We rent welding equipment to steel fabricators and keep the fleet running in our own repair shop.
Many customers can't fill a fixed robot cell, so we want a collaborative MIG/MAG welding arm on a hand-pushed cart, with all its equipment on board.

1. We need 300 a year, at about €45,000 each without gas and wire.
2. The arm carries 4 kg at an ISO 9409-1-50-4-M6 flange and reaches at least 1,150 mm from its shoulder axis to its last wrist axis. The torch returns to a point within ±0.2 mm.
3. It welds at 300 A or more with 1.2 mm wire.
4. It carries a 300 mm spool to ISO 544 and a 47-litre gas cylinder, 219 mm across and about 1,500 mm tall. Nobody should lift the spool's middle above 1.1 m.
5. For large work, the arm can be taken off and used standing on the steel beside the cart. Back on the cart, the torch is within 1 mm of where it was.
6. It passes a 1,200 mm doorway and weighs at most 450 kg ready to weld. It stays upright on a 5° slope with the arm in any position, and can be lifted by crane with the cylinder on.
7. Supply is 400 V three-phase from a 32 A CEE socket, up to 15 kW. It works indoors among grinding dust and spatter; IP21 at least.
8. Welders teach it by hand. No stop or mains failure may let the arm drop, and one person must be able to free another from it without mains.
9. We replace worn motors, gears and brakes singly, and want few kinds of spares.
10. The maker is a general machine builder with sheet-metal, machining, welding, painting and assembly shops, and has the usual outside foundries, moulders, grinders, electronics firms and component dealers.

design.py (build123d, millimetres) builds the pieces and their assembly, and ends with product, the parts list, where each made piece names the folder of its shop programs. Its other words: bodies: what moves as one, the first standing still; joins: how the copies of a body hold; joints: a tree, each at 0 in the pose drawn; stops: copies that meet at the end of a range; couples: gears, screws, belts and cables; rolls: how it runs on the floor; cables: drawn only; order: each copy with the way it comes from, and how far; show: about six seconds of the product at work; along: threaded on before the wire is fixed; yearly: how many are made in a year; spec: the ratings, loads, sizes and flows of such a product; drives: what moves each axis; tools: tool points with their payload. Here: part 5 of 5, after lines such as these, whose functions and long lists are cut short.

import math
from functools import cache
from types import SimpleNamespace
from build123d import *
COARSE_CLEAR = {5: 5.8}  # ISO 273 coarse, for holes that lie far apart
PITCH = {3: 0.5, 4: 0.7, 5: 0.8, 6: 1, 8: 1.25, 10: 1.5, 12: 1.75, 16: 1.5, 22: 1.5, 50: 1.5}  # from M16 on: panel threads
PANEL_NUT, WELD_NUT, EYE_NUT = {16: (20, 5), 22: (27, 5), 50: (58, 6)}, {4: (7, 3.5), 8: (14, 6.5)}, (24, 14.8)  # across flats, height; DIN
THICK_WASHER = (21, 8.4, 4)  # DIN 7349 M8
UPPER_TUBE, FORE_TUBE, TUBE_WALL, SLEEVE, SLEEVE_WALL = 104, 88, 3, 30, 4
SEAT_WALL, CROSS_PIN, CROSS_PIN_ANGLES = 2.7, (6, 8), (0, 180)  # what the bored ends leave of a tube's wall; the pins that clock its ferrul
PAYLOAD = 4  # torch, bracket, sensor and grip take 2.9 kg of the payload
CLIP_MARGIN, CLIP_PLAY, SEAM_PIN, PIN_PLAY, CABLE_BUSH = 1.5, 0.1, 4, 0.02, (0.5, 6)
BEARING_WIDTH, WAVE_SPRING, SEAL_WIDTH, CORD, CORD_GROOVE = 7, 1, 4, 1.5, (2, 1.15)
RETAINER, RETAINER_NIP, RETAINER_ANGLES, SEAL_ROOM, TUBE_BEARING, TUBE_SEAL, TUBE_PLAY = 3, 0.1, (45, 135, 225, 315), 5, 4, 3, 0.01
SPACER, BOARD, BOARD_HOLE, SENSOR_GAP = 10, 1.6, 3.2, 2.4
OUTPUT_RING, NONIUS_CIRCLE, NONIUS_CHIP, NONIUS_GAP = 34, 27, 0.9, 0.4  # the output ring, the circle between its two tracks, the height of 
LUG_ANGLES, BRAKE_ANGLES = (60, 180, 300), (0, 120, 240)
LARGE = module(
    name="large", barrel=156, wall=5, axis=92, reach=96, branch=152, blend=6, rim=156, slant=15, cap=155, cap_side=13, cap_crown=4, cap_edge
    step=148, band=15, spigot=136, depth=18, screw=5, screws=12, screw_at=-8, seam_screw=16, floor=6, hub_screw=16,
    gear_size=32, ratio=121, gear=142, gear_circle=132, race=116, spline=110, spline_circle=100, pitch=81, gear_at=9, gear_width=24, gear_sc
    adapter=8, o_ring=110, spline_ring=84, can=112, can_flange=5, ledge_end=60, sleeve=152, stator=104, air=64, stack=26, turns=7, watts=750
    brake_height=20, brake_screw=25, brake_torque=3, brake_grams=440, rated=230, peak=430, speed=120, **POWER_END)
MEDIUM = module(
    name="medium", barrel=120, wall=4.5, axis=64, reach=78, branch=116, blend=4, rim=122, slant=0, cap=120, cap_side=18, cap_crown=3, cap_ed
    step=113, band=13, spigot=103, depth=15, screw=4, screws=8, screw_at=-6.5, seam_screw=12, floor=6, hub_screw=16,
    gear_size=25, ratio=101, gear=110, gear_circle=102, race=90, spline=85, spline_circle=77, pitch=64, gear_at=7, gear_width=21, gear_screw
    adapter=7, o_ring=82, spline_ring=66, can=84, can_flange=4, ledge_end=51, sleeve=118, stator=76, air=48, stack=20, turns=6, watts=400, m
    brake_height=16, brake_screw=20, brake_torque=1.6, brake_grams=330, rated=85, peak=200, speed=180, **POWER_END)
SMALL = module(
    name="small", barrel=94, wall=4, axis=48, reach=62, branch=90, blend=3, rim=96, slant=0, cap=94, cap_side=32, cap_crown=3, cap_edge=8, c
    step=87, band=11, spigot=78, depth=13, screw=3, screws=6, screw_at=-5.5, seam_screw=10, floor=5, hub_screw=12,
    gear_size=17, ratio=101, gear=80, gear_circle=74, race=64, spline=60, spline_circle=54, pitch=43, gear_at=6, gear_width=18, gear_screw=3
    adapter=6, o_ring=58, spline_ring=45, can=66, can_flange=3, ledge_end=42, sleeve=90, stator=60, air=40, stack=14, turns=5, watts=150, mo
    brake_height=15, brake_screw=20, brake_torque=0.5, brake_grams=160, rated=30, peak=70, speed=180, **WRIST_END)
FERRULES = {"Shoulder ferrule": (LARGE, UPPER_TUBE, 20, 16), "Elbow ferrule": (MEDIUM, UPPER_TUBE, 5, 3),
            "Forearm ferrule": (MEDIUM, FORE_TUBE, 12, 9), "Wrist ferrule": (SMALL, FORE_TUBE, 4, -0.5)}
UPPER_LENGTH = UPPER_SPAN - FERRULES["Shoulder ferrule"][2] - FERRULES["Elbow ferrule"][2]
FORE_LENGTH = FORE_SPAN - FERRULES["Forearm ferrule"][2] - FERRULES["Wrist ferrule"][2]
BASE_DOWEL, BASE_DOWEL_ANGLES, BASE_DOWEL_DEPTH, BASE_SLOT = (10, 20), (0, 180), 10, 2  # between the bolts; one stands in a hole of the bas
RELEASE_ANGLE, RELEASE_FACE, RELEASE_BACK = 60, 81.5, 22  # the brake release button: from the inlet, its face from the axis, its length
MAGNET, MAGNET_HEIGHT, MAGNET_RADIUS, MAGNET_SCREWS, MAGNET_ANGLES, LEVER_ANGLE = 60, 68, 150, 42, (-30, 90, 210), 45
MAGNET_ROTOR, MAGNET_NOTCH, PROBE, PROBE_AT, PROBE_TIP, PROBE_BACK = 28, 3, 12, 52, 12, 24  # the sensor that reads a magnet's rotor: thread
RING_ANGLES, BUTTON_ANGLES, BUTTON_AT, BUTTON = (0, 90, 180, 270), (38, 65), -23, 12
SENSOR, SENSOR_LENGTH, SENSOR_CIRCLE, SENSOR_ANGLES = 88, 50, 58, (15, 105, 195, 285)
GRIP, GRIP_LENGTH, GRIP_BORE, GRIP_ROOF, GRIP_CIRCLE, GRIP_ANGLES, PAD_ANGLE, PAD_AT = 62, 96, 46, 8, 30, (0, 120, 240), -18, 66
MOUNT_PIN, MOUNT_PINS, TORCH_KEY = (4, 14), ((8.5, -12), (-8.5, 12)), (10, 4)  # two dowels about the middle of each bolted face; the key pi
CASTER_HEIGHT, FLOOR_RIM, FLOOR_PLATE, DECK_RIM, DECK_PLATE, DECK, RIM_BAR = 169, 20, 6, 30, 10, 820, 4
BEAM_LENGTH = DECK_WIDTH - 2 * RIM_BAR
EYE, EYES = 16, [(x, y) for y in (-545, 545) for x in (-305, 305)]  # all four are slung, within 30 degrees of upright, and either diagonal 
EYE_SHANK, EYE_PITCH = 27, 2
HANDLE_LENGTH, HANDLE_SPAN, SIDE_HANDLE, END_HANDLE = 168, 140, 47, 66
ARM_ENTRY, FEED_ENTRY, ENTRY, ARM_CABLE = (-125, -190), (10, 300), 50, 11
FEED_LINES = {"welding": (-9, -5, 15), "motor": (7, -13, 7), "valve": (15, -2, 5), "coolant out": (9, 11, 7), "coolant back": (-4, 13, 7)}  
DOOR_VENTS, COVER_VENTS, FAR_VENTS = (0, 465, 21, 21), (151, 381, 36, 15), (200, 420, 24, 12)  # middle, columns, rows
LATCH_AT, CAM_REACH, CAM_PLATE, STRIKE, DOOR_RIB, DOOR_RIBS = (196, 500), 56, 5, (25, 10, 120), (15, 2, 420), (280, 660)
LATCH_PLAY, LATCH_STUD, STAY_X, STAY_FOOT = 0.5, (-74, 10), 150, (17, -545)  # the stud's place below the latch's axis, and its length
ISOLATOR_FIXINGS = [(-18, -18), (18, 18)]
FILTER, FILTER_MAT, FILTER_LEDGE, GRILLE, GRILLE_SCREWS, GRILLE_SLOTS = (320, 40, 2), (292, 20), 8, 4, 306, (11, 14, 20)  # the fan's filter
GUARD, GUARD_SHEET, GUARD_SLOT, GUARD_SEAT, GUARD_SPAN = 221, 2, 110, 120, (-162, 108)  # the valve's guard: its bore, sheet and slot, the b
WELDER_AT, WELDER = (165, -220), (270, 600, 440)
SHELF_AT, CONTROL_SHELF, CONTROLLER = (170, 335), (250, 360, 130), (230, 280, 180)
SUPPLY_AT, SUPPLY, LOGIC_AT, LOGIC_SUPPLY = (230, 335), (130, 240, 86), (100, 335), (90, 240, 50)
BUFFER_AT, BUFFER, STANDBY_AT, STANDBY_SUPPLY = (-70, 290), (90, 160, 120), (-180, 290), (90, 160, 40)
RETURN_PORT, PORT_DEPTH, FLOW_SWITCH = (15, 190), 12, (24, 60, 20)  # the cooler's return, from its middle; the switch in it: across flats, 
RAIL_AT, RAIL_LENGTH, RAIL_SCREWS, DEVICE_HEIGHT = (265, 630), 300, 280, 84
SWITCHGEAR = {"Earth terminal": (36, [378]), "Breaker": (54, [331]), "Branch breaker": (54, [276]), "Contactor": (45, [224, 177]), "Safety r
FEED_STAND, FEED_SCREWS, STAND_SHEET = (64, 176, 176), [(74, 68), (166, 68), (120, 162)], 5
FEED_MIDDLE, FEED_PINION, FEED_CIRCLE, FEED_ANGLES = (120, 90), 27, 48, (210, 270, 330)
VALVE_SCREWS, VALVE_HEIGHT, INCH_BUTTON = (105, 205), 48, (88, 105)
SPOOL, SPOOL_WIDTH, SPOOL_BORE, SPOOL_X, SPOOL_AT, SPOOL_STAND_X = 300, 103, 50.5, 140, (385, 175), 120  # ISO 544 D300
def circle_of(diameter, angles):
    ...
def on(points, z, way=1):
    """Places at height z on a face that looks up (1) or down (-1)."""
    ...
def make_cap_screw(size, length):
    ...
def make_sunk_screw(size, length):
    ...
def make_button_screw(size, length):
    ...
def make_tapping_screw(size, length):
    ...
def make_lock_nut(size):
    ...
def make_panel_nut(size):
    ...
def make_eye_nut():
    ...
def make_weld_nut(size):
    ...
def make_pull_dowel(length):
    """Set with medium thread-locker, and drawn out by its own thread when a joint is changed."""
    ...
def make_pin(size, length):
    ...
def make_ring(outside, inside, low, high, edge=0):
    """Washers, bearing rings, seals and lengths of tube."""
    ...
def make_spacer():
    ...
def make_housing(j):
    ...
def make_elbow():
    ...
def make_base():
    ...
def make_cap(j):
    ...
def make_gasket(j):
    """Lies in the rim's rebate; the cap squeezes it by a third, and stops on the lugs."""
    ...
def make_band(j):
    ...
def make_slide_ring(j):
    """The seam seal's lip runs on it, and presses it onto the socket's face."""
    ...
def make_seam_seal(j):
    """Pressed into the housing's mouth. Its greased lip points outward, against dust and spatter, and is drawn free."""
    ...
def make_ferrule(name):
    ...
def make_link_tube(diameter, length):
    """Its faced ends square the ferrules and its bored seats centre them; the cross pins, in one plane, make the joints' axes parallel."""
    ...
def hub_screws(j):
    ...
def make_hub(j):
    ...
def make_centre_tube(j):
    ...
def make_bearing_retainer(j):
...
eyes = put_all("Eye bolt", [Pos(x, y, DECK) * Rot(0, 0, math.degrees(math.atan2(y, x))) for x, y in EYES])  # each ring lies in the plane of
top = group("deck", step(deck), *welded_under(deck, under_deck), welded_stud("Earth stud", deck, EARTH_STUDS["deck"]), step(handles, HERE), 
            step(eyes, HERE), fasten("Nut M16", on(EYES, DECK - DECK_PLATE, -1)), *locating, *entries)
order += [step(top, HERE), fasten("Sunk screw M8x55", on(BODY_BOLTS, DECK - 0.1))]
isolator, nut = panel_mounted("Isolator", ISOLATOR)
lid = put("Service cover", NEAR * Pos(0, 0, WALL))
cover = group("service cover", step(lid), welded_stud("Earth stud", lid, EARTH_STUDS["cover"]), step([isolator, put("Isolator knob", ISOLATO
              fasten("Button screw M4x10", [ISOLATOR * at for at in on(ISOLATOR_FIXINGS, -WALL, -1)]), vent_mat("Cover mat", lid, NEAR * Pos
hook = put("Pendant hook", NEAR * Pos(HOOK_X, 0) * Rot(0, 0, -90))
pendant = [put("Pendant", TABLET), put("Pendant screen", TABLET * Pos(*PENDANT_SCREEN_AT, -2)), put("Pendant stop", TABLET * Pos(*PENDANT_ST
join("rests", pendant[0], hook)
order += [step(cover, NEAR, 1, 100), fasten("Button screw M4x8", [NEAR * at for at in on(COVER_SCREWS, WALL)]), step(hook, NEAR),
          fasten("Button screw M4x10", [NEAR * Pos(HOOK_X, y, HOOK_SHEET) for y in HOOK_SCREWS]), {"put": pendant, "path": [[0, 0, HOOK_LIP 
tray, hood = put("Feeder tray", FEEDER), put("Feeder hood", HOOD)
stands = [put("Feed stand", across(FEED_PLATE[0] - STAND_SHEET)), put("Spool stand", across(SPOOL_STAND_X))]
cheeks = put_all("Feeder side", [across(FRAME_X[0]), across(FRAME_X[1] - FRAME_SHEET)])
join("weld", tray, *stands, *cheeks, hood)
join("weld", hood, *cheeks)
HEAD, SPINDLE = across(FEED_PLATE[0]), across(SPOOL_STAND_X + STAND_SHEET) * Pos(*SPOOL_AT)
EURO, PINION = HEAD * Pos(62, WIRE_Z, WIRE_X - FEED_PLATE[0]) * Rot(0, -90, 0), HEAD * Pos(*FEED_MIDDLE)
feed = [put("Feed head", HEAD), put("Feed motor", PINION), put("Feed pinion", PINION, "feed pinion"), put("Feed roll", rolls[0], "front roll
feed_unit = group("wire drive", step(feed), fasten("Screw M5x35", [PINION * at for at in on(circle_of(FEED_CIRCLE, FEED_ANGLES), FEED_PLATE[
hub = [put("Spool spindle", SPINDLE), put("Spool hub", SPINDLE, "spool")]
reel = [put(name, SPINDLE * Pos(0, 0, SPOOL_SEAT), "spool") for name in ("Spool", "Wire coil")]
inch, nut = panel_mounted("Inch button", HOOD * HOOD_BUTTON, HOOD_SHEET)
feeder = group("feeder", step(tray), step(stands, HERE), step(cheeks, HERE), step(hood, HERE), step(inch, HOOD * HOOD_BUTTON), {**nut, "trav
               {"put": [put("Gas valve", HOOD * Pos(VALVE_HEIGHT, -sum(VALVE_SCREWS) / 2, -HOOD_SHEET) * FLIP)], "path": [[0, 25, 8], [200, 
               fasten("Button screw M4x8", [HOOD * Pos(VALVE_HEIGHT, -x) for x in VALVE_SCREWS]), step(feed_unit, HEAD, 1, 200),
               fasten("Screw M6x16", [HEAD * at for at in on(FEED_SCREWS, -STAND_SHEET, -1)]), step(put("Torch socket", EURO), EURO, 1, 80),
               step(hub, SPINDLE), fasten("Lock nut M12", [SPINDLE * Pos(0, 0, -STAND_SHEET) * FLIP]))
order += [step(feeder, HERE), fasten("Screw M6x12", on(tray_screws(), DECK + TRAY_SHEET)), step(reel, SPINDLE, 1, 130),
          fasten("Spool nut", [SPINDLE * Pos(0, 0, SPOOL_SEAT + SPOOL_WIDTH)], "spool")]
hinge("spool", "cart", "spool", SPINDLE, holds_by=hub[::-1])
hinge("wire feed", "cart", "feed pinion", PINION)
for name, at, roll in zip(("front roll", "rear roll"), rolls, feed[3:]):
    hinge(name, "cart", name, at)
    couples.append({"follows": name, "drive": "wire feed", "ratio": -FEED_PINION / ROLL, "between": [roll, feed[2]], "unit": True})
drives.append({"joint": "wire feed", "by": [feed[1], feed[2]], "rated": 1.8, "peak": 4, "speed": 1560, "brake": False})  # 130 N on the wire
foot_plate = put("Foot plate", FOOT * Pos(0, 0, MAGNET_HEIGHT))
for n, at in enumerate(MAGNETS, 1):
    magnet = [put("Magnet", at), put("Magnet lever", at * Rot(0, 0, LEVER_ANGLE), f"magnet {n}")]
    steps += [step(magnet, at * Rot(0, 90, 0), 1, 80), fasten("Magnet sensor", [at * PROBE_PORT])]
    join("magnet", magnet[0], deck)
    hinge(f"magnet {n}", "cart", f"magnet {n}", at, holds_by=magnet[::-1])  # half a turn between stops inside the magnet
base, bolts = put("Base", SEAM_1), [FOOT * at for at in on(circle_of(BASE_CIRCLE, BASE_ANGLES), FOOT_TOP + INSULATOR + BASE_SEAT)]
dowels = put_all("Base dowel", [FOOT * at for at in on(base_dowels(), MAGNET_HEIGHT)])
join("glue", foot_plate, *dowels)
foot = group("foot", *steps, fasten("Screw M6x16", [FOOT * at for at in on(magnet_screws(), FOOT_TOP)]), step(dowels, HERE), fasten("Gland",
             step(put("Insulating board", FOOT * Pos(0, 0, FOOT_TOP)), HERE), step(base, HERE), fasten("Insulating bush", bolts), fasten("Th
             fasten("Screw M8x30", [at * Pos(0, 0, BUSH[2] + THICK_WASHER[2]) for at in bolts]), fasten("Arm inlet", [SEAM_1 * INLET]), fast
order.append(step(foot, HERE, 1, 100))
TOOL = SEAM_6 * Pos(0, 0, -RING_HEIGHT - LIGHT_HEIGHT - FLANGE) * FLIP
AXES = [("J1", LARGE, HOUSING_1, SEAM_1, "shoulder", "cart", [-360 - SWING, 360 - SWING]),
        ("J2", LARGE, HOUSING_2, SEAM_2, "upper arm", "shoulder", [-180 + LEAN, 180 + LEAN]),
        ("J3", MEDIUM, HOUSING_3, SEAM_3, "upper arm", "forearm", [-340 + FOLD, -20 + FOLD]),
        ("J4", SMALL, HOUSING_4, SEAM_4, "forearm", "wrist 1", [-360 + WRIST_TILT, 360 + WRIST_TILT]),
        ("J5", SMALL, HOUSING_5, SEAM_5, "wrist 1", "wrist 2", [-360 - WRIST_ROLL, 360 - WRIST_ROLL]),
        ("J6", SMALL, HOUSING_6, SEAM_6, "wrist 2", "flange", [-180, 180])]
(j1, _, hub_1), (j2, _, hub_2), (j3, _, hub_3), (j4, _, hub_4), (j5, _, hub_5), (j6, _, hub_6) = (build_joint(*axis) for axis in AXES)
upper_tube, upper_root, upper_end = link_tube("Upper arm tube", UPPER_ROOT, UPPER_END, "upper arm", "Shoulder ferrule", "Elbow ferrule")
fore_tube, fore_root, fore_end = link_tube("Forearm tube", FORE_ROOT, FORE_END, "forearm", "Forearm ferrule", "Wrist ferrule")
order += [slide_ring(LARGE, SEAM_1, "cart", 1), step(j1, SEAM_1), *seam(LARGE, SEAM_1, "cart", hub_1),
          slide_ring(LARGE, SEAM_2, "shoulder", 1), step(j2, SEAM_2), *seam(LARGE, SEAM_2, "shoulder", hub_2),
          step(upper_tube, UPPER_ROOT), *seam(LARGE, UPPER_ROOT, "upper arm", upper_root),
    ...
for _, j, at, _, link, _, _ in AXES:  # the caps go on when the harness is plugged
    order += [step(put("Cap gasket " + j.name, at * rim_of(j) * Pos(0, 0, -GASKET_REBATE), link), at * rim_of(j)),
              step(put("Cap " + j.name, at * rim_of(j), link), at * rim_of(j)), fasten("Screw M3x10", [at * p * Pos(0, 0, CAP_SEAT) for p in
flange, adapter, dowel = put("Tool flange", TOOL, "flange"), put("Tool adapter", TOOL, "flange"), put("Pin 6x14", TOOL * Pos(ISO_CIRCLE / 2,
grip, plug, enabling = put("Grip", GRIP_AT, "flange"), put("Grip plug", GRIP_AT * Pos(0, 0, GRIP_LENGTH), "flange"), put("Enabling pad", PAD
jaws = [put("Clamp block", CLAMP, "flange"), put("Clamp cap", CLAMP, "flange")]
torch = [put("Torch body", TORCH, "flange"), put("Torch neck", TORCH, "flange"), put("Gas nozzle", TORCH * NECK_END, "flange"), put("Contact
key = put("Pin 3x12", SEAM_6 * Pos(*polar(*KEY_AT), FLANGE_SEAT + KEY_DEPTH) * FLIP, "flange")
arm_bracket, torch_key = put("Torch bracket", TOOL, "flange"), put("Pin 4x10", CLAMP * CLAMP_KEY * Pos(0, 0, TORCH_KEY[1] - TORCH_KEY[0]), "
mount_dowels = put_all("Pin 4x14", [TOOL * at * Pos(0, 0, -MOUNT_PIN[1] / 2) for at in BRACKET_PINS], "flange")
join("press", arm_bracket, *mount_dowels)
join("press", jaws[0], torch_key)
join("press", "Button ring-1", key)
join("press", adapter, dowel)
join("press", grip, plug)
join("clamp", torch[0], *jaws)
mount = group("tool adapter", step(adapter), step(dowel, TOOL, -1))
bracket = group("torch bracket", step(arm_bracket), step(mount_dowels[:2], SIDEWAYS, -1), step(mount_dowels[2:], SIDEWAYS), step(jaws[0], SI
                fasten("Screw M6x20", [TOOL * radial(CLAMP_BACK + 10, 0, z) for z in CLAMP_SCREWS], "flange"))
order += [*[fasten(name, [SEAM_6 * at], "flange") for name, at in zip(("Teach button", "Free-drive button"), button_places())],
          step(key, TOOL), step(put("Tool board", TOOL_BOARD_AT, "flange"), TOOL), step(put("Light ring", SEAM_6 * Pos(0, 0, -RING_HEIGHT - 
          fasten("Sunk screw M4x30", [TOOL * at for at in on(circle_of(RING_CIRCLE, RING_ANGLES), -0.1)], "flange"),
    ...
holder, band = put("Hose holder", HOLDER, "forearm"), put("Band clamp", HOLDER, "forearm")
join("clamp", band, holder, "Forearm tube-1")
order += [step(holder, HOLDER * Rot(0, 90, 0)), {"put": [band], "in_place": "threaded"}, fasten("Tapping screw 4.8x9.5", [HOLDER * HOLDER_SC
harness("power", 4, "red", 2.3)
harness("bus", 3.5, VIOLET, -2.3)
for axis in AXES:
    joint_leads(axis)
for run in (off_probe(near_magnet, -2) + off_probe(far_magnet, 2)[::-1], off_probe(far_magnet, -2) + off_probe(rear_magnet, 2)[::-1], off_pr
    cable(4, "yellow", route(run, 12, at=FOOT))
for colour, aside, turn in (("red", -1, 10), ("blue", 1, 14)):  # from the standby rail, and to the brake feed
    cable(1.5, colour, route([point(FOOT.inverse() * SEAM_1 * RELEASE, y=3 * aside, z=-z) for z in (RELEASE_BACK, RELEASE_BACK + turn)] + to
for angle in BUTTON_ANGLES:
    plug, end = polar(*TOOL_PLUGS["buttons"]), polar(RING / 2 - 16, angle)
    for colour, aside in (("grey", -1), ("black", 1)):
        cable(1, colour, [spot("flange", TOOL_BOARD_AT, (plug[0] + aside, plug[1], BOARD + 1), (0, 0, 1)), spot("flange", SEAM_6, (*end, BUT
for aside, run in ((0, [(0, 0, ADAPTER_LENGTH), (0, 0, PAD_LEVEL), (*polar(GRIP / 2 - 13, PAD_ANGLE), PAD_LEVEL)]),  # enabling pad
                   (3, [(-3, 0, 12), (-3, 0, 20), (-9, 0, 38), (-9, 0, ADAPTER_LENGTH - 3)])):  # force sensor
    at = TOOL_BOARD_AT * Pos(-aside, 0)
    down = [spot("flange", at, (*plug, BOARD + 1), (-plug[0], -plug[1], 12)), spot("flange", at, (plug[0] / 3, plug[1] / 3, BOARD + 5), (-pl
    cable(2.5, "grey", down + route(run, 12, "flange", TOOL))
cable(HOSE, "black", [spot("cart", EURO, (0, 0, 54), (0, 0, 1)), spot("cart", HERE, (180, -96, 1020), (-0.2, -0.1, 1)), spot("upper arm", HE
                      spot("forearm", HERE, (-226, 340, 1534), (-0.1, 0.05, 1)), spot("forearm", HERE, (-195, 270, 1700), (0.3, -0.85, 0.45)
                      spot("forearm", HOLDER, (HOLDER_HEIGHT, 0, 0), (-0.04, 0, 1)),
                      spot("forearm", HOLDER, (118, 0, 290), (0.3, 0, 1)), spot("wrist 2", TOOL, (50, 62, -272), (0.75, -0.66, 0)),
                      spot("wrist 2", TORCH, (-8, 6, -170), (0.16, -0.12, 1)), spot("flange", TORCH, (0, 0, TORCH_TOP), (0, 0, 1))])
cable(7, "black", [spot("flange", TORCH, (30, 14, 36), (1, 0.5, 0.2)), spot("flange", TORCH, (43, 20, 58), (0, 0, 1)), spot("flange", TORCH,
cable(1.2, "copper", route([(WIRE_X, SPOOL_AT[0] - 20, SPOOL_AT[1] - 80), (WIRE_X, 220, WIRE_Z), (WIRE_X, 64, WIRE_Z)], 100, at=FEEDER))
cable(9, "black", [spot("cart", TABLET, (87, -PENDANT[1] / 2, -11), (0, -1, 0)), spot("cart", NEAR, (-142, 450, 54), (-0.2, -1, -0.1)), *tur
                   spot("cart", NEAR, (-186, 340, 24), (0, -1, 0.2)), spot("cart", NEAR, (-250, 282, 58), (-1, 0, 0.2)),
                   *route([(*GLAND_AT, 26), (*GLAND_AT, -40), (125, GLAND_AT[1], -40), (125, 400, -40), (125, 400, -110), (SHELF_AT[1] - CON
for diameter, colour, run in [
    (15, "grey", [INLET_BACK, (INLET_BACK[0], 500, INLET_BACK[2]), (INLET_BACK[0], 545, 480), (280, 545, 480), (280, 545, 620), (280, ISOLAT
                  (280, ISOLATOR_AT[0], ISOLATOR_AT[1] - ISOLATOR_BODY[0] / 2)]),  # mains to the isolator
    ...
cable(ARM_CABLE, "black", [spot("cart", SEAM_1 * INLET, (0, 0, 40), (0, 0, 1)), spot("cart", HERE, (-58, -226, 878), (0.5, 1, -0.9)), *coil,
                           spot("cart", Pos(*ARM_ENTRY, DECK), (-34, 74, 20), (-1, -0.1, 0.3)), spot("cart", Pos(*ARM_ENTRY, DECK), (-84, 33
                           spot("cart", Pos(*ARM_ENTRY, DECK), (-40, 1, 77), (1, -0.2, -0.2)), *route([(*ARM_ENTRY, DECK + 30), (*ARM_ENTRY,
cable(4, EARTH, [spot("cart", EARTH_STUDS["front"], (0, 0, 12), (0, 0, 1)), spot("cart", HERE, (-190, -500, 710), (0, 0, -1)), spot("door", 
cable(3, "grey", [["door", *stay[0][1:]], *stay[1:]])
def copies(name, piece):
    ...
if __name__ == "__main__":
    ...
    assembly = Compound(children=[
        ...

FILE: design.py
        *copies("Rear wall", make_rear_wall()),  # Rear wall
        *copies("Far wall", make_far_wall()),  # Far wall
        *copies("Strike", make_strike()),  # Strike
        *copies("Hinge lug", make_hinge_lug()),  # Hinge lug
        *copies("Hinge arm", make_hinge_arm()),  # Hinge arm
        *copies("Door", make_door()),  # Door
        *copies("Door rib", make_door_rib()),  # Door rib
        *copies("Latch body", make_latch_body()),  # Latch body
        *copies("Latch handle", make_latch_handle()),  # Latch handle
        *copies("Latch cam", make_latch_cam()),  # Latch cam
        *copies("Name plate", make_name_plate()),  # Name plate
        *copies("Service cover", make_service_cover()),  # Service cover
        *copies("Weld nut", make_weld_nut(4)),  # Weld nut
        *copies("Weld nut M8", make_weld_nut(8)),  # Weld nut M8
        *copies("Strap bar", make_strap_bar()),  # Strap bar
        *copies("Stop base", make_stop_base()),  # Stop base
        *copies("Earth stud", make_weld_stud()),  # Earth stud
        *copies("Stay stud", make_weld_stud()),  # Stay stud
        *copies("Stop contacts", make_contact_block(40, 42)),  # Stop contacts
        *copies("Isolator contacts", make_isolator_contacts()),  # Isolator contacts
        *copies("Stop button", make_stop_button(44)),  # Stop button
        *copies("Isolator", make_isolator()),  # Isolator
        *copies("Isolator knob", make_isolator_knob()),  # Isolator knob
        *copies("Service port", make_service_port()),  # Service port
        *copies("Mains inlet", make_mains_inlet()),  # Mains inlet
        *copies("Work socket", make_work_socket()),  # Work socket
        *copies("Gland", make_gland()),  # Gland
        *copies("Fan", make_fan()),  # Fan
        *copies("Fan guard", make_fan_guard()),  # Fan guard
        *copies("Filter frame", make_filter_frame()),  # Filter frame
        *copies("Filter mat", make_filter_mat()),  # Filter mat

        *copies("Filter grille", make_filter_grille()),  # Filter grille
        *copies("Door mat", make_vent_mat(DOOR_VENTS)),  # Door mat
        *copies("Cover mat", make_vent_mat(COVER_VENTS)),  # Cover mat
        *copies("Wall mat", make_vent_mat(FAR_VENTS)),  # Wall mat
        *copies("Gas cylinder", make_gas_cylinder()),  # Gas cylinder
        *copies("Regulator", make_regulator()),  # Regulator
        *copies("Cylinder pad", make_cylinder_pad()),  # Cylinder pad
        *copies("Cylinder strap", make_cylinder_strap()),  # Cylinder strap
        *copies("Guard shell", make_guard_part(GUARD + 2 * GUARD_SHEET, GUARD, *GUARD_SPAN)),  # Guard shell
        *copies("Guard ring", make_guard_part(GUARD, GUARD_SEAT, 0, GUARD_SHEET)),  # Guard ring
        *copies("Guard lid", make_ring(GUARD + 2 * GUARD_SHEET, 0, 0, GUARD_SHEET)),  # Guard lid
        *copies("Switch panel", make_switch_panel()),  # Switch panel
        *copies("DIN rail", make_din_rail()),  # DIN rail
        *copies("Earth terminal", make_rail_device(SWITCHGEAR["Earth terminal"][0])),  # Earth terminal
        *copies("Breaker", make_rail_device(SWITCHGEAR["Breaker"][0])),  # Breaker
        *copies("Branch breaker", make_rail_device(SWITCHGEAR["Branch breaker"][0])),  # Branch breaker
        *copies("Contactor", make_rail_device(SWITCHGEAR["Contactor"][0])),  # Contactor
        *copies("Safety relay", make_rail_device(SWITCHGEAR["Safety relay"][0])),  # Safety relay
        *copies("Welder", make_case(WELDER, COARSE_CLEAR[5])),  # Welder
        *copies("Cooler", make_cooler()),  # Cooler
        *copies("Flow switch", make_flow_switch()),  # Flow switch
        *copies("Power supply", make_case(SUPPLY)),  # Power supply
        *copies("Logic supply", make_case(LOGIC_SUPPLY)),  # Logic supply
        *copies("Battery buffer", make_case(BUFFER)),  # Battery buffer
        *copies("Standby supply", make_case(STANDBY_SUPPLY)),  # Standby supply
        *copies("Controller", make_case(CONTROLLER)),  # Controller
        *copies("Control shelf", make_control_shelf()),  # Control shelf
        *copies("Deck plate", make_deck_plate()),  # Deck plate
        *copies("Deck pad", make_deck_pad()),  # Deck pad
        *copies("Deck rim", make_rim(DECK_RIM)),  # Deck rim
        *copies("Deck beam", make_beam(DECK_RIM, BEAM_LENGTH)),  # Deck beam
        *copies("Locating post", make_locating_post()),  # Locating post
        *copies("Side handle", make_handle(SIDE_HANDLE)),  # Side handle
        *copies("End handle", make_handle(END_HANDLE)),  # End handle
        *copies("Arm cable entry", make_cable_entry([(0, 0, ARM_CABLE)])),  # Arm cable entry
        *copies("Feeder cable entry", make_cable_entry(FEED_LINES.values())),  # Feeder cable entry
        *copies("Eye bolt", make_eye_bolt()),  # Eye bolt
        *copies("Pendant hook", make_pendant_hook()),  # Pendant hook
        *copies("Pendant", make_pendant()),  # Pendant
        *copies("Pendant screen", make_pendant_screen()),  # Pendant screen
        *copies("Pendant stop", make_stop_button(32)),  # Pendant stop
        *copies("Feeder tray", make_feeder_tray()),  # Feeder tray
        *copies("Feeder side", make_feeder_side()),  # Feeder side
        *copies("Feeder hood", make_feeder_hood()),  # Feeder hood
        *copies("Feed stand", make_feed_stand()),  # Feed stand
        *copies("Spool stand", make_spool_stand()),  # Spool stand
        *copies("Feed head", make_feed_head()),  # Feed head
        *copies("Feed motor", make_feed_motor()),  # Feed motor
        *copies("Feed pinion", make_feed_pinion()),  # Feed pinion
        *copies("Feed roll", make_feed_roll()),  # Feed roll
        *copies("Torch socket", make_torch_socket()),  # Torch socket
        *copies("Gas valve", make_gas_valve()),  # Gas valve
        *copies("Inch button", make_button(22, 30, 20)),  # Inch button
        *copies("Wake button", make_button(22, 30, 20)),  # Wake button
        *copies("Spool spindle", make_spool_spindle()),  # Spool spindle
        *copies("Spool hub", make_spool_hub()),  # Spool hub
        *copies("Spool nut", make_spool_nut()),  # Spool nut
        *copies("Spool", make_spool()),  # Spool
        *copies("Wire coil", make_wire_coil()),  # Wire coil
        *copies("Foot plate", make_foot_plate()),  # Foot plate
        *copies("Magnet", make_magnet()),  # Magnet
        *copies("Magnet lever", make_magnet_lever()),  # Magnet lever
        *copies("Magnet sensor", make_magnet_sensor()),  # Magnet sensor
        *copies("Base dowel", make_base_dowel()),  # Base dowel
        *copies("Insulating board", make_insulating_board()),  # Insulating board
        *copies("Insulating bush", make_insulating_bush()),  # Insulating bush
        *copies("Base", make_base()),  # Base
        *copies("Arm inlet", make_arm_inlet()),  # Arm inlet
        *copies("Release button", make_button(16, 20, RELEASE_BACK)),  # Release button
        *copies("Elbow", make_elbow()),  # Elbow
        *copies("Shoulder ferrule", make_ferrule("Shoulder ferrule")),  # Shoulder ferrule
        *copies("Elbow ferrule", make_ferrule("Elbow ferrule")),  # Elbow ferrule
        *copies("Forearm ferrule", make_ferrule("Forearm ferrule")),  # Forearm ferrule
        *copies("Wrist ferrule", make_ferrule("Wrist ferrule")),  # Wrist ferrule
        *copies("Upper arm tube", make_link_tube(UPPER_TUBE, UPPER_LENGTH)),  # Upper arm tube
        *copies("Forearm tube", make_link_tube(FORE_TUBE, FORE_LENGTH)),  # Forearm tube
        *copies("Housing large", make_housing(LARGE)),  # Housing large
        *copies("Housing medium", make_housing(MEDIUM)),  # Housing medium
        *copies("Housing small", make_housing(SMALL)),  # Housing small
        *copies("Cap large", make_cap(LARGE)),  # Cap large
        *copies("Cap medium", make_cap(MEDIUM)),  # Cap medium
        *copies("Cap small", make_cap(SMALL)),  # Cap small
        *copies("Cap gasket large", make_gasket(LARGE)),  # Cap gasket large
        *copies("Cap gasket medium", make_gasket(MEDIUM)),  # Cap gasket medium
        *copies("Cap gasket small", make_gasket(SMALL)),  # Cap gasket small
        *copies("Seam band large", make_band(LARGE)),  # Seam band large
        *copies("Seam band medium", make_band(MEDIUM)),  # Seam band medium
        *copies("Seam band small", make_band(SMALL)),  # Seam band small
        *copies("Slide ring large", make_slide_ring(LARGE)),  # Slide ring large
        *copies("Slide ring medium", make_slide_ring(MEDIUM)),  # Slide ring medium
        *copies("Slide ring small", make_slide_ring(SMALL)),  # Slide ring small
        *copies("Seam seal large", make_seam_seal(LARGE)),  # Seam seal large
        *copies("Seam seal medium", make_seam_seal(MEDIUM)),  # Seam seal medium
        *copies("Seam seal small", make_seam_seal(SMALL)),  # Seam seal small
        *copies("Hub large", make_hub(LARGE)),  # Hub large
        *copies("Hub medium", make_hub(MEDIUM)),  # Hub medium
        *copies("Hub small", make_hub(SMALL)),  # Hub small
        *copies("Centre tube large", make_centre_tube(LARGE)),  # Centre tube large
        *copies("Centre tube medium", make_centre_tube(MEDIUM)),  # Centre tube medium
        *copies("Centre tube small", make_centre_tube(SMALL)),  # Centre tube small
        *copies("Circular spline large", make_circular_spline(LARGE)),  # Circular spline large
        *copies("Circular spline medium", make_circular_spline(MEDIUM)),  # Circular spline medium
        *copies("Circular spline small", make_circular_spline(SMALL)),  # Circular spline small
        *copies("Roller inner ring large", make_inner_ring(LARGE)),  # Roller inner ring large
        *copies("Roller inner ring medium", make_inner_ring(MEDIUM)),  # Roller inner ring medium
        *copies("Roller inner ring small", make_inner_ring(SMALL)),  # Roller inner ring small
        *copies("Roller outer ring large", make_outer_ring(LARGE)),  # Roller outer ring large
        *copies("Roller outer ring medium", make_outer_ring(MEDIUM)),  # Roller outer ring medium
        *copies("Roller outer ring small", make_outer_ring(SMALL)),  # Roller outer ring small
        *copies("Flexspline large", make_flexspline(LARGE)),  # Flexspline large
        *copies("Flexspline medium", make_flexspline(MEDIUM)),  # Flexspline medium
        *copies("Flexspline small", make_flexspline(SMALL)),  # Flexspline small
        *copies("Wave generator large", make_wave_generator(LARGE)),  # Wave generator large
        *copies("Wave generator medium", make_wave_generator(MEDIUM)),  # Wave generator medium
        *copies("Wave generator small", make_wave_generator(SMALL)),  # Wave generator small
        *copies("Adapter plate large", make_adapter_plate(LARGE)),  # Adapter plate large
        *copies("Adapter plate medium", make_adapter_plate(MEDIUM)),  # Adapter plate medium
        *copies("Adapter plate small", make_adapter_plate(SMALL)),  # Adapter plate small
        *copies("Bearing retainer large", make_bearing_retainer(LARGE)),  # Bearing retainer large
        *copies("Bearing retainer small", make_bearing_retainer(SMALL)),  # Bearing retainer small
        *copies("Motor can large", make_motor_can(LARGE)),  # Motor can large
        *copies("Motor can medium", make_motor_can(MEDIUM)),  # Motor can medium
        *copies("Motor can small", make_motor_can(SMALL)),  # Motor can small
        *copies("Stator large", make_stator(LARGE)),  # Stator large
        *copies("Stator medium", make_stator(MEDIUM)),  # Stator medium
        *copies("Stator small", make_stator(SMALL)),  # Stator small
        *copies("Rotor large", make_rotor(LARGE)),  # Rotor large
        *copies("Rotor medium", make_rotor(MEDIUM)),  # Rotor medium
        *copies("Rotor small", make_rotor(SMALL)),  # Rotor small
        *copies("Rotor shaft large", make_rotor_shaft(LARGE)),  # Rotor shaft large
        *copies("Rotor shaft medium", make_rotor_shaft(MEDIUM)),  # Rotor shaft medium
        *copies("Rotor shaft small", make_rotor_shaft(SMALL)),  # Rotor shaft small
        *copies("Brake large", make_brake(LARGE)),  # Brake large
        *copies("Brake medium", make_brake(MEDIUM)),  # Brake medium
        *copies("Brake small", make_brake(SMALL)),  # Brake small
        *copies("Brake ring", make_brake_ring()),  # Brake ring
        *copies("Brake disc large", make_brake_disc(LARGE)),  # Brake disc large
        *copies("Brake disc medium", make_brake_disc(MEDIUM)),  # Brake disc medium
        *copies("Brake disc small", make_brake_disc(SMALL)),  # Brake disc small
        *copies("O-ring large", make_o_ring(LARGE.o_ring)),  # O-ring large
        *copies("Hub O-ring large", make_o_ring(LARGE.spline_ring)),  # Hub O-ring large
        *copies("O-ring medium", make_o_ring(MEDIUM.o_ring)),  # O-ring medium
        *copies("Hub O-ring medium", make_o_ring(MEDIUM.spline_ring)),  # Hub O-ring medium
        *copies("O-ring small", make_o_ring(SMALL.o_ring)),  # O-ring small
        *copies("Hub O-ring small", make_o_ring(SMALL.spline_ring)),  # Hub O-ring small
        *copies("Bearing 6806 inner", make_bearing_inner(LARGE)),  # Bearing 6806 inner
        *copies("Bearing 6806 outer", make_bearing_outer(LARGE)),  # Bearing 6806 outer
        *copies("Bearing 6805 inner", make_bearing_inner(SMALL)),  # Bearing 6805 inner
        *copies("Bearing 6805 outer", make_bearing_outer(SMALL)),  # Bearing 6805 outer
        *copies("Circlip large", make_circlip(LARGE)),  # Circlip large
        *copies("Circlip small", make_circlip(SMALL)),  # Circlip small
        *copies("Snap ring large", make_snap_ring(LARGE)),  # Snap ring large
        *copies("Snap ring small", make_snap_ring(SMALL)),  # Snap ring small
        *copies("Cable bush large", make_cable_bush(LARGE)),  # Cable bush large
        *copies("Cable bush small", make_cable_bush(SMALL)),  # Cable bush small
        *copies("Bearing 6703 inner", make_tube_bearing_inner(LARGE)),  # Bearing 6703 inner
        *copies("Bearing 6703 outer", make_tube_bearing_outer(LARGE)),  # Bearing 6703 outer
        *copies("Bearing 6702 inner", make_tube_bearing_inner(SMALL)),  # Bearing 6702 inner
        *copies("Bearing 6702 outer", make_tube_bearing_outer(SMALL)),  # Bearing 6702 outer
        *copies("Wave spring large", make_wave_spring(LARGE)),  # Wave spring large
        *copies("Wave spring small", make_wave_spring(SMALL)),  # Wave spring small
        *copies("Shaft seal large", make_lip_seal(LARGE.journal, LARGE.lip, SEAL_WIDTH)),  # Shaft seal large
        *copies("Tube seal large", make_lip_seal(LARGE.tube, LARGE.tube_seat, TUBE_SEAL)),  # Tube seal large
        *copies("Shaft seal small", make_lip_seal(SMALL.journal, SMALL.lip, SEAL_WIDTH)),  # Shaft seal small
        *copies("Tube seal small", make_lip_seal(SMALL.tube, SMALL.tube_seat, TUBE_SEAL)),  # Tube seal small
        *copies("Motor ring large", make_motor_ring(LARGE)),  # Motor ring large
        *copies("Motor ring small", make_motor_ring(SMALL)),  # Motor ring small
        *copies("Output ring large", make_output_ring(LARGE)),  # Output ring large
        *copies("Output ring small", make_output_ring(SMALL)),  # Output ring small
        *copies("Reading board large", make_joint_board(LARGE, reading=True)),  # Reading board large
        *copies("Reading board small", make_joint_board(SMALL, reading=True)),  # Reading board small
        *copies("Driver board large", make_joint_board(LARGE, reading=False)),  # Driver board large
        *copies("Driver board small", make_joint_board(SMALL, reading=False)),  # Driver board small
        *copies("Spacer", make_spacer()),  # Spacer
        *copies("Button ring", make_button_ring()),  # Button ring
        *copies("Teach button", make_button(BUTTON, 19, 16)),  # Teach button
        *copies("Free-drive button", make_button(BUTTON, 19, 16)),  # Free-drive button
        *copies("Tool board", make_tool_board()),  # Tool board
        *copies("Light ring", make_light_ring()),  # Light ring
        *copies("Tool flange", make_tool_flange()),  # Tool flange
        *copies("Tool adapter", make_tool_adapter()),  # Tool adapter
        *copies("Force sensor", make_force_sensor()),  # Force sensor
        *copies("Grip", make_grip()),  # Grip
        *copies("Grip plug", make_grip_plug()),  # Grip plug
        *copies("Enabling pad", make_enabling_pad()),  # Enabling pad
        *copies("Torch bracket", make_torch_bracket()),  # Torch bracket
        *copies("Clamp block", make_clamp_block()),  # Clamp block
        *copies("Clamp cap", make_clamp_cap()),  # Clamp cap
        *copies("Torch body", make_torch_body()),  # Torch body
        *copies("Torch neck", make_torch_neck()),  # Torch neck
        *copies("Gas nozzle", make_gas_nozzle()),  # Gas nozzle
        *copies("Contact tip", make_contact_tip()),  # Contact tip
        *copies("Hose holder", make_hose_holder()),  # Hose holder
        *copies("Band clamp", make_band_clamp()),  # Band clamp
        *copies("Button screw M4x8", make_button_screw(4, 8)),  # Button screw M4x8
        *copies("Button screw M4x10", make_button_screw(4, 10)),  # Button screw M4x10
        *copies("Button screw M5x12", make_button_screw(5, 12)),  # Button screw M5x12
        *copies("Button screw M5x16", make_button_screw(5, 16)),  # Button screw M5x16
        *copies("Button screw M5x20", make_button_screw(5, 20)),  # Button screw M5x20
        *copies("Button screw M6x12", make_button_screw(6, 12)),  # Button screw M6x12
        *copies("Lock nut M5", make_lock_nut(5)),  # Lock nut M5
        *copies("Lock nut M8", make_lock_nut(8)),  # Lock nut M8
        *copies("Lock nut M12", make_lock_nut(12)),  # Lock nut M12
        *copies("Nut M16", make_eye_nut()),  # Nut M16
        *copies("Panel nut M16", make_panel_nut(16)),  # Panel nut M16
        *copies("Panel nut M22", make_panel_nut(22)),  # Panel nut M22
        *copies("Panel nut M50", make_panel_nut(50)),  # Panel nut M50
        *copies("Pin 3x12", make_pin(3, 12)),  # Pin 3x12
        *copies("Pin 4x10", make_pin(MOUNT_PIN[0], TORCH_KEY[0])),  # Pin 4x10
        *copies("Pin 4x14", make_pin(*MOUNT_PIN)),  # Pin 4x14
        *copies("Pin 6x8", make_pin(*CROSS_PIN)),  # Pin 6x8
        *copies("Pin 6x14", make_pin(6, 14)),  # Pin 6x14
        *copies("Pull dowel 12", make_pull_dowel(12)),  # Pull dowel 12
        *copies("Pull dowel 16", make_pull_dowel(16)),  # Pull dowel 16
        *copies("Screw M3x6", make_cap_screw(3, 6)),  # Screw M3x6
        *copies("Screw M3x10", make_cap_screw(3, 10)),  # Screw M3x10
        *copies("Screw M3x20", make_cap_screw(3, 20)),  # Screw M3x20
        *copies("Screw M3x25", make_cap_screw(3, 25)),  # Screw M3x25
        *copies("Screw M3x35", make_cap_screw(3, 35)),  # Screw M3x35
        *copies("Screw M4x16", make_cap_screw(4, 16)),  # Screw M4x16
        *copies("Screw M4x40", make_cap_screw(4, 40)),  # Screw M4x40
        *copies("Screw M5x8", make_cap_screw(5, 8)),  # Screw M5x8
        *copies("Screw M5x20", make_cap_screw(5, 20)),  # Screw M5x20
        *copies("Screw M5x35", make_cap_screw(5, 35)),  # Screw M5x35
        *copies("Screw M5x50", make_cap_screw(5, 50)),  # Screw M5x50
        *copies("Screw M6x12", make_cap_screw(6, 12)),  # Screw M6x12
        *copies("Screw M6x16", make_cap_screw(6, 16)),  # Screw M6x16
        *copies("Screw M6x20", make_cap_screw(6, 20)),  # Screw M6x20
        *copies("Screw M6x25", make_cap_screw(6, 25)),  # Screw M6x25
        *copies("Screw M8x16", make_cap_screw(8, 16)),  # Screw M8x16
        *copies("Screw M8x20", make_cap_screw(8, 20)),  # Screw M8x20
        *copies("Screw M8x30", make_cap_screw(8, 30)),  # Screw M8x30
        *copies("Sunk screw M3x8", make_sunk_screw(3, 8)),  # Sunk screw M3x8
        *copies("Sunk screw M3x10", make_sunk_screw(3, 10)),  # Sunk screw M3x10
        *copies("Sunk screw M3x12", make_sunk_screw(3, 12)),  # Sunk screw M3x12
        *copies("Sunk screw M3x16", make_sunk_screw(3, 16)),  # Sunk screw M3x16
        *copies("Sunk screw M4x12", make_sunk_screw(4, 12)),  # Sunk screw M4x12
        *copies("Sunk screw M4x16", make_sunk_screw(4, 16)),  # Sunk screw M4x16
        *copies("Sunk screw M4x30", make_sunk_screw(4, 30)),  # Sunk screw M4x30
        *copies("Sunk screw M5x16", make_sunk_screw(5, 16)),  # Sunk screw M5x16
        *copies("Sunk screw M8x55", make_sunk_screw(8, 55)),  # Sunk screw M8x55
        *copies("Tapping screw 4.8x9.5", make_tapping_screw(4.8, 9.5)),  # Tapping screw 4.8x9.5
        *copies("Thick washer", make_ring(*THICK_WASHER[:2], 0, THICK_WASHER[2], 0.3)),  # Thick washer
    ])


# ================================================================ pieces
def made(material, finish, *names):
    return {name: {"folder": name.lower().replace(" ", "_"), "material": material, "finish": finish} for name in names}


def bought(what, finish, material, grams, *threads):
    return {"bought": what, "finish": finish, "material": material, "grams": grams, **({"threads": list(threads)} if threads else {})}


def male(size, start, end, pitch=None, y=0):
    return {"male": True, "d": size, "pitch": pitch or PITCH[size], "from": [0, y, start], "to": [0, y, end]}


def female(size, ats, depth, pitch=None):
    return [{"male": False, "d": size, "pitch": pitch or PITCH[size], "from": point(at), "to": point(at, z=-depth)} for at in ats]


def joint_pieces(j):
    size, shared = " " + j.name, " " + j.board_name
    gear = f"hat-type strain wave reducer, size {j.gear_size}, {j.ratio - 1} to 1, with crossed roller output bearing and a one-piece wave generator bored {j.journal} with two flats {j.flats:g} H6"
    motor = f"frameless servo motor {j.stator} x {j.stack}, 48 V {j.watts} W"
    brake = f"power-off spring brake {j.brake} mm, 48 V, {j.brake_torque} N m"
    bearing = "BEARING 6805" if j is SMALL else "ball bearing 6806-2RS 30 x 42 x 7"
    return {
        **made("aluminium A356", WHITE, "Housing" + size), **made("ABS", "#d9dbe0 plastic", "Cap" + size), **made("rubber NBR", "#d2d4d9 rubber", "Seam band" + size, "Seam seal" + size),
        **made("acetal (POM)", "grey plastic", "Slide ring" + size), **made("aluminium 6061-T6", "aluminium", "Hub" + size, "Adapter plate" + size, "Motor can" + size),
        **made("stainless steel 304", "stainless steel", "Centre tube" + size), **made("alloy steel 42CrMo4", "steel", "Rotor shaft" + size),
        **made("foam", "dark grey rubber", "Cap gasket" + size), **made("aluminium 5052-H32", "aluminium", "Bearing retainer" + shared),
        **made("FR4", "green plastic", "Driver board" + shared, "Reading board" + shared),
        "Roller outer ring" + size: bought(gear, "steel", "steel", round(0.30 * j.gear_grams)),
        "Roller inner ring" + size: bought(gear, "steel", "steel", round(0.22 * j.gear_grams)),
        "Circular spline" + size: bought(gear, "steel", "steel", round(0.24 * j.gear_grams), *female(j.screw, on(hub_screws(j), j.hub_floor, -1), j.gear_at - j.hub_floor)),
        "Flexspline" + size: bought(gear, "blackened steel", "steel", round(0.11 * j.gear_grams)),
        "Wave generator" + size: bought(gear, "steel", "steel", round(0.13 * j.gear_grams)),
        "Stator" + size: bought(motor, "copper", "electrical steel M270-35A", j.motor_grams[0]),
        "Rotor" + size: bought(motor, "nickel", "steel", j.motor_grams[1]),
        "Brake" + size: bought(brake, "blackened steel", "steel", j.brake_grams, *female(3, on(circle_of(j.post_circle, LUG_ANGLES), j.brake_end), 7)),
        "Brake disc" + size: bought(brake, "brown plastic", "steel", j.brake_grams // 10),
        "O-ring" + size: {"bought": f"ORING {j.o_ring}x{CORD}", "material": "rubber NBR"}, "Hub O-ring" + size: {"bought": f"ORING {j.spline_ring}x{CORD}", "material": "rubber NBR"},
        "Cable bush" + shared: bought(f"ribbed cable bush {j.tube - 2 * j.tube_wall:g} mm", "white plastic", "PA6", 1),
        **{f"Bearing {j.bearing} {half}": {"bought": bearing} if j is SMALL else bought(bearing, "steel", "bearing steel 100Cr6", grams) for half, grams in (("inner", 10), ("outer", 16))},
        **{f"Bearing {j.tube_bearing} {half}": bought(f"ball bearing {j.tube_bearing}-ZZ {j.tube} x {j.tube_seat} x {TUBE_BEARING}", "steel", "bearing steel 100Cr6", 2) for half in ("inner", "outer")},
        "Tube seal" + shared: bought(f"shaft seal {j.tube} x {j.tube_seat} x {TUBE_SEAL}", "black rubber", "rubber NBR", 1),
        "Snap ring" + shared: {**bought(f"snap ring SW {j.bearing_bore} x {j.clip}", "blackened steel", "spring steel", 2.5 if j.clip > 1.2 else 1.3), "flexible": True},
        "Circlip" + shared: {**bought(f"circlip DIN 471 {j.journal} x {j.clip}", "blackened steel", "spring steel", j.journal // 9), "flexible": True},
        "Wave spring" + shared: bought(f"wave spring for bearing {j.bearing}, 2.2 free", "steel", "spring steel", 1),
        "Shaft seal" + shared: bought(f"shaft seal {j.journal} x {j.lip} x {SEAL_WIDTH}", "black rubber", "rubber NBR", 3),
        "Motor ring" + shared: bought(f"magnetic encoder ring {j.motor_ring} mm on its hub, 8 pole pairs on the outer 3 mm, 17 bit", "black plastic", "aluminium", j.motor_ring // 2),
        "Output ring" + shared: bought(f"absolute magnetic encoder ring {OUTPUT_RING} mm on its hub, nonius of 32 and 31 pole pairs, 19 bit", "black plastic", "aluminium", OUTPUT_RING // 4)}


WHITE, BLACK, RED, ZINC = "#f2f3f7 paint", "#2a2b2e paint", "#c23338 paint", "zinc steel"
CASTER, HINGE, LATCH = "swivel caster 132 x 42 with total-lock brake, 200 kg", "weld-on concealed gooseneck hinge", "swing-handle cam latch with detent and key lock, M22 with flats and a stud M5"
STOP, SWITCH, TABLET_NAME = "emergency stop button 22 mm, pulled to release, 2 NC, 24 V", "lockable door-coupling handle 22 mm with flats and two threads M4, for a square shaft", "teach pendant 10 inch, 24 V, with emergency stop and reset key"
BOTTLE, FEED = "shielding gas cylinder 47 l, 219 mm, with valve and flow regulator", "four-roll wire drive on an insulating plate with brass inserts, with worm gearbox and motor 24 V 80 W"
HUB, REEL, SWITCHED = "spool hub 50 mm with friction brake", "wire spool D300 with 5 kg of 1.2 mm wire", "switchable permanent magnet 60 mm with locking detent and a port M12 for a sensor, 270 kg"
GUN, INLET_FILTER = "water-cooled robot MIG torch 350 A, neck 22 degrees, 3 m long with its hose", "inlet filter 320 for a fan of 225, frame with brass inserts and grille"
STANDARD = {"Screw": "ISO4762", "Sunk screw": "ISO10642", "Button screw": "ISO7380", "Lock nut": "ISO7040", "Pin": "ISO2338", "Nut": "ISO4032"}
pieces = {
    **made("mild steel S235", BLACK, "Floor plate", "Floor rim", "Floor beam", "Shelf bearer", "Caster pad", "Deck plate", "Deck pad", "Deck rim", "Deck beam", "Cylinder strap", "Pendant hook", "Guard shell", "Guard ring", "Guard lid"),
    **made("mild steel S235", WHITE, "Ledge", "Strike", "Strap bar", "Door rib", "Foot plate"),
    **made("steel DC01", WHITE, "Corner post", "Front wall", "Near wall", "Rear wall", "Far wall", "Door", "Service cover"),
    **made("mild steel S235", ZINC, "Latch cam", "Switch panel", "Control shelf"),
    **made("mild steel S235", RED, "Feeder tray", "Feeder side", "Feeder hood", "Feed stand", "Spool stand"),
    **made("aluminium 5052-H32", "#96979b paint", "Name plate"), **made("rubber EPDM", "black rubber", "Cylinder pad"), **made("phenolic laminate", "#e3e2d8 plastic", "Insulating board"),
    **made("alloy steel 42CrMo4", ZINC, "Locating post"), **made("aluminium A356", WHITE, "Base", "Elbow"), **made("aluminium 6061-T6", WHITE, *FERRULES, "Upper arm tube", "Forearm tube"),
    **joint_pieces(LARGE), **joint_pieces(MEDIUM), **joint_pieces(SMALL),
    **made("aluminium 6061-T6", "#17181b paint", "Button ring", "Tool flange", "Torch bracket"), **made("aluminium 6061-T6", "aluminium", "Tool adapter", "Clamp block", "Clamp cap", "Brake ring"),
    **made("PC", "#22a6cf plastic", "Light ring"), **made("FR4", "green plastic", "Tool board"), **made("acetal (POM)", "black plastic", "Grip"), **made("PA12", "black plastic", "Hose holder"),
    "Caster plate": bought(CASTER, ZINC, "steel", 500), "Caster fork": bought(CASTER, ZINC, "steel", 650), "Caster wheel": bought(CASTER, ZINC, "steel", 300),
    "Caster tyre": bought(CASTER, "black plastic", "TPU", 380),
    "Hinge lug": bought(HINGE, WHITE, "mild steel S235", 18), "Hinge arm": bought(HINGE, WHITE, "mild steel S235", 55),
    "Latch body": bought(LATCH, "#c4c6ca paint", "zinc", 70, male(22, 0, LATCH_BACK + 0.5), male(5, 0, -LATCH_STUD[1], y=LATCH_STUD[0])),
    "Latch handle": bought(LATCH, "chrome", "zinc", 90, *female(6, on([(0, 0)], LATCH_BACK - CAM_PLATE, -1), 13)),
    "Stop base": bought(STOP, "#f0b21e plastic", "PA6", 50, male(22, 0, -20)), "Stop button": bought(STOP, "#d8161c plastic", "PA6", 15),
    "Stop contacts": bought(STOP, "dark grey plastic", "PA6", 30), "Isolator contacts": bought("base-mounted load isolator switch 400 V 32 A, three poles, with its shaft", "dark grey plastic", "PA6", 240),
    "Isolator": bought(SWITCH, "#f0b21e plastic", "PA6", 60, male(22, 0, -20), *female(4, on(ISOLATOR_FIXINGS, 0, -1), 10)), "Isolator knob": bought(SWITCH, "#d8161c plastic", "PA6", 25),
    "Service port": bought("RJ45 service port with flap, M22", "white plastic", "PC", 45, male(22, 0, -20)),
    "Mains inlet": bought("CEE panel inlet 400 V 32 A, five poles, flange 75", "red plastic", "PA6", 220),
    "Work socket": bought("welding socket 35-50, 400 A, M22 with flats", "black plastic", "brass", 120, male(22, 0, -20)),
    "Earth stud": bought("earth weld stud M6 with toothed washer, lug and nut", "copper", "mild steel S235", 7), "Tube plug": bought("ribbed tube plug 40 x 20", "black plastic", "LDPE", 5),
    "Stay stud": bought("weld stud M6 with rope thimble and lock nut", ZINC, "mild steel S235", 7),
    **{name: bought(f"square weld nut DIN 928 M{size}", WHITE, "mild steel S235", grams, *female(size, [Pos(0, 0, WELD_NUT[size][1])], WELD_NUT[size][1]))
       for name, size, grams in (("Weld nut", 4, 1), ("Weld nut M8", 8, 7))},
    **{f"Pull dowel {length}": bought(f"pull-out dowel pin {SEAM_PIN} h8 x {length} with inner thread, hardened", "steel", "steel", 1) for length in (12, 16)},
    "Gland": {"bought": "GLAND M16", "finish": "black plastic"}, "Tapping screw 4.8x9.5": {"bought": "TAPPING 4.8x9.5", "finish": "stainless steel"},
    **{f"Panel nut M{size}": bought(f"panel lock nut M{size} x 1.5", "nickel", "brass", size // 2, *female(size, [Pos(0, 0, height)], height)) for size, (_, height) in PANEL_NUT.items()},
    "Fan": bought("fan 225 x 80, 24 V 48 W, 900 m3/h", "black paint", "aluminium", 2000), "Fan guard": bought("wire finger guard for a fan of 225", "chrome", "steel", 150),

    "Filter frame": bought(INLET_FILTER, "light grey plastic", "ABS", 520, *female(4, grille_screws(FILTER[1]), 10)), "Filter grille": bought(INLET_FILTER, "light grey plastic", "ABS", 190),
    "Filter mat": bought(f"flame-retardant filter mat G4, {FILTER_MAT[0]} x {FILTER_MAT[0]} x {FILTER_MAT[1]}", "white plastic", "foam", 50),
    **{name: bought("flame-retardant filter mat G2 in a border of magnet strip, {:g} x {:g}".format(*mat_size(vents)), "light grey rubber", "foam", round(sum(mat_size(vents)) / 5))
       for name, vents in (("Door mat", DOOR_VENTS), ("Cover mat", COVER_VENTS), ("Wall mat", FAR_VENTS))},
    "Gas cylinder": bought(BOTTLE, "#a4a7ae paint", "steel", 62000), "Regulator": bought(BOTTLE, "chrome", "brass", 820),
    "DIN rail": bought(f"DIN rail 35 x 7.5 x {RAIL_LENGTH}", ZINC, "steel", 100), "Earth terminal": bought("earth terminal 6 mm2 with twelve ways, clips on a DIN rail", "yellow plastic", "PA6", 100),
    "Breaker": bought("circuit breaker 400 V C25, three poles, clips on a DIN rail", "white plastic", "PA6", 360),
    "Branch breaker": bought("circuit breaker 400 V C10, three poles, clips on a DIN rail", "white plastic", "PA6", 360),
    "Contactor": bought("DC contactor 48 V 63 A, coil 24 V, with mirror contact, clips on a DIN rail", "grey plastic", "PA6", 450),
    "Safety relay": bought("two-channel safety relay 24 V with monitored reset, two instant contacts and three delayed by 0.5 s, clips on a DIN rail", "yellow plastic", "PA6", 190),
    "Welder": bought("pulse MIG power source 350 A, 400 V 14 kVA, with thermal cut-out and arc enable input", "dark grey paint", "steel", 45000),
    "Cooler": bought("torch water cooler 400 V 300 W, filled", "dark grey paint", "steel", 20000, *female(16, [COOLER_RETURN], PORT_DEPTH + 2)),
    "Flow switch": bought("piston flow switch M16 with hose barb, 24 V, closed above 0.7 l a minute", "brass", "brass", 170, male(16, 0, -PORT_DEPTH)),
    "Battery buffer": bought("DC UPS 24 V 10 A with its battery of 1.3 Ah, fused, set to switch off at half charge, with an input to start it from the battery", "grey paint", "steel", 2000),
    "Standby supply": bought("DC converter 24 V to 48 V, 120 W, short-circuit proof", "aluminium", "aluminium", 600),
    "Power supply": bought("power supply 400 V to 48 V, 2500 W, short-circuit proof", "aluminium", "aluminium", 3500), "Logic supply": bought("power supply 400 V to 24 V, 240 W, short-circuit proof", "aluminium", "aluminium", 1000),
    "Controller": bought("robot controller 24 V with CAN, EtherCAT, two-channel safety inputs, standstill monitor, safety-rated limits for joints and space, a fused standby output, and a fused 48 V arm output with soft start and brake chopper", "light grey paint", "steel", 9000),
    **{name: bought(f"bridge handle {HANDLE_SPAN} x {height} with brass inserts M8", "black plastic", "PA6-GF30", 2 * height, *female(8, on([(-HANDLE_SPAN / 2, 0), (HANDLE_SPAN / 2, 0)], 0, -1), 14))
       for name, height in (("Side handle", SIDE_HANDLE), ("End handle", END_HANDLE))},
    "Eye bolt": bought("lifting eye bolt DIN 580 M16", "blackened steel", "steel", 280, male(EYE, 0, -EYE_SHANK, EYE_PITCH)),
    **{name: bought(f"split cable gland M50 with strain relief, {ways}", "black plastic", "PC", 60, male(ENTRY, 0, -DECK_PLATE - 6)) for name, ways in (("Arm cable entry", "one way"), ("Feeder cable entry", "five ways"))},
    "Pendant": bought(TABLET_NAME, "#101113 plastic", "PC-ABS", 1250), "Pendant screen": bought(TABLET_NAME, "#26282b plastic", "glass", 130), "Pendant stop": bought(TABLET_NAME, "#d8161c plastic", "PA6", 12),
    "Feed head": bought(FEED, "#77787c plastic", "PA6-GF30", 1200, *female(6, on(FEED_SCREWS, 0, -1), 12), *female(12, [HEAD.inverse() * EURO], 11)),
    "Feed motor": bought(FEED, "black paint", "steel", 1500, *female(5, on(circle_of(FEED_CIRCLE, FEED_ANGLES), 0), 12)), "Feed pinion": bought(FEED, "steel", "steel", 60), "Feed roll": bought(FEED, "steel", "steel", 110),
    "Torch socket": bought("Euro torch connector with hose plug, 400 A", "black plastic", "brass", 320, male(12, 0, -10)),
    "Gas valve": bought("gas solenoid valve 24 V 6 W in its terminal case", "#a9a9ad paint", "aluminium", 380, *female(4, on([(0, y - sum(VALVE_SCREWS) / 2) for y in VALVE_SCREWS], 0, -1), 10)),
    "Inch button": bought("push button 22 mm, 24 V", "#3c9a58 plastic", "PA6", 20, male(22, 0, -20)),
    "Wake button": bought("push button 22 mm, blue, 24 V", "#2f62b0 plastic", "PA6", 20, male(22, 0, -20)),
    "Spool spindle": bought(HUB, ZINC, "steel", 330, male(12, 0, -20)), "Spool hub": bought(HUB, "black plastic", "PA6-GF30", 240, male(50, SPOOL_SEAT + SPOOL_WIDTH + 12, SPOOL_SEAT + SPOOL_WIDTH - 6, 3)),
    "Spool nut": bought("spool nut M50 x 3", "black plastic", "PA6-GF30", 30, *female(50, [Pos(0, 0, 12)], 12, 3)),
    "Spool": bought(REEL, "#17181b plastic", "PS", 750), "Wire coil": bought(REEL, "copper", "steel", 5000),
    "Magnet": bought(SWITCHED, "#d6d7db paint", "steel", 1600, *female(6, on([(0, -MAGNET_SCREWS / 2), (0, MAGNET_SCREWS / 2)], MAGNET_HEIGHT), 12), *female(PROBE, [PROBE_PORT], PROBE_TIP, 1)),
    "Magnet lever": bought(SWITCHED, "chrome", "steel", 130),
    "Magnet sensor": bought("inductive safety sensor M12, 24 V, two channels, for series connection, insulated", "nickel", "brass", 25, male(PROBE, 0, -PROBE_TIP, 1)),
    "Insulating bush": bought("insulating shoulder bush M8 of epoxy glass G11", "#b9b06a plastic", "FR4", 3), "Thick washer": bought("thick washer DIN 7349 M8", ZINC, "steel", 9),
    "Base dowel": bought(f"zirconia dowel pin {BASE_DOWEL[0]} h8 x {BASE_DOWEL[1]}", "white plastic", "ceramic", 9),
    "Arm inlet": bought("hybrid connector M16, 48 V 40 A and eleven signal poles, with its plug", "nickel", "brass", 70, male(16, 0, -12)),
    "Release button": bought("hold-to-run push button 16 mm, 48 V 2 A, sealed", "#e6e6e8 plastic", "stainless steel 304", 18, male(16, 0, -RELEASE_BACK + 4)),
    "Spacer": bought("hexagon spacer M3 x 10, male and female", "brass", "brass", 2, male(3, 0, -6), *female(3, [Pos(0, 0, SPACER)], 7)),
    "Teach button": bought("lit push button 12 mm, green, 5 V", "#35c9c0 plastic", "PC", 6, male(BUTTON, 0, -14, 0.75)),
    "Free-drive button": bought("lit push button 12 mm, red, 5 V", "#d8161c plastic", "PC", 6, male(BUTTON, 0, -14, 0.75)),
    "Force sensor": bought("six-axis force sensor 200 N, 5 V, CAN", "#85868a paint", "aluminium", 420, *female(4, on(circle_of(GRIP_CIRCLE, GRIP_ANGLES), SENSOR_LENGTH), 10)),
    "Grip plug": bought("ribbed tube plug 46 mm", "black plastic", "LDPE", 5), "Enabling pad": bought("three-position enabling pad, two channels, 24 V", "#e6e6e8 plastic", "PA6", 12),
    "Torch body": bought(GUN, "#232426 plastic", "PA6-GF30", 650), "Torch neck": bought(GUN, "stainless steel", "stainless steel 304", 480),
    "Gas nozzle": bought(GUN, "#8b8b8d paint", "copper", 85), "Contact tip": bought(GUN, "copper", "copper", 35),
    "Band clamp": {**bought("worm-drive band clamp 80 to 100 x 12", "stainless steel", "stainless steel 304", 32), "flexible": True},
    **{name: {"bought": f"{STANDARD[kind]} {size}"} for name in places for kind, _, size in [name.rpartition(" ")] if kind in STANDARD},
}


def pose(angles):
    return {axis[0]: angle for axis, angle in zip(AXES, angles)}


SEAM_APPROACH, SEAM_LIFT, WIRE_TURN, SPOOL_TURN = (4, 38, 2, 32, -11, 44), (-27, 27, 17, 49, 3, -100), 400, 66
WELD_PATH = [(4, 41, 9, 42, -11, 44), (-14, 40, 11, 39, -10, 62), (-29, 44, 5, 36, -7, 77), (-41, 54, -8, 32, -5, 89),
             (-48, 44, 6, 40, -11, 51), (-49, 31, 22, 51, -12, 6), (-39, 25, 29, 60, -6, -49), (-27, 30, 24, 60, 3, -100)]

product = {
    "name": "Cobot welding cart",
    "yearly": 300,
    "pieces": pieces, "bodies": bodies, "joins": joins, "joints": joints, "stops": stops, "couples": couples, "drives": drives, "cables": cables, "order": order,
    "tools": [{"on": flange, "at": point(TOOL), "payload_kg": PAYLOAD}],
    "rolls": {"along": [0, 1, 0], "wheels": wheels},
    "show": [{"move": pose(SEAM_APPROACH), "seconds": 1}, {"move": pose(WELD_PATH[0]), "seconds": 0.4},
             *[{"light": True, "move": {**pose(angles), "wire feed": -WIRE_TURN * k, "spool": -SPOOL_TURN * k}, "seconds": 0.5, "steady": True} for k, angles in enumerate(WELD_PATH[1:], 1)],
             {"move": pose(SEAM_LIFT), "seconds": 0.4}, {"move": pose([0] * 6), "seconds": 1.3}],
    "spec": {"grams": 350000, "volts": 400, "watts": 15000, "ip": 21},
}
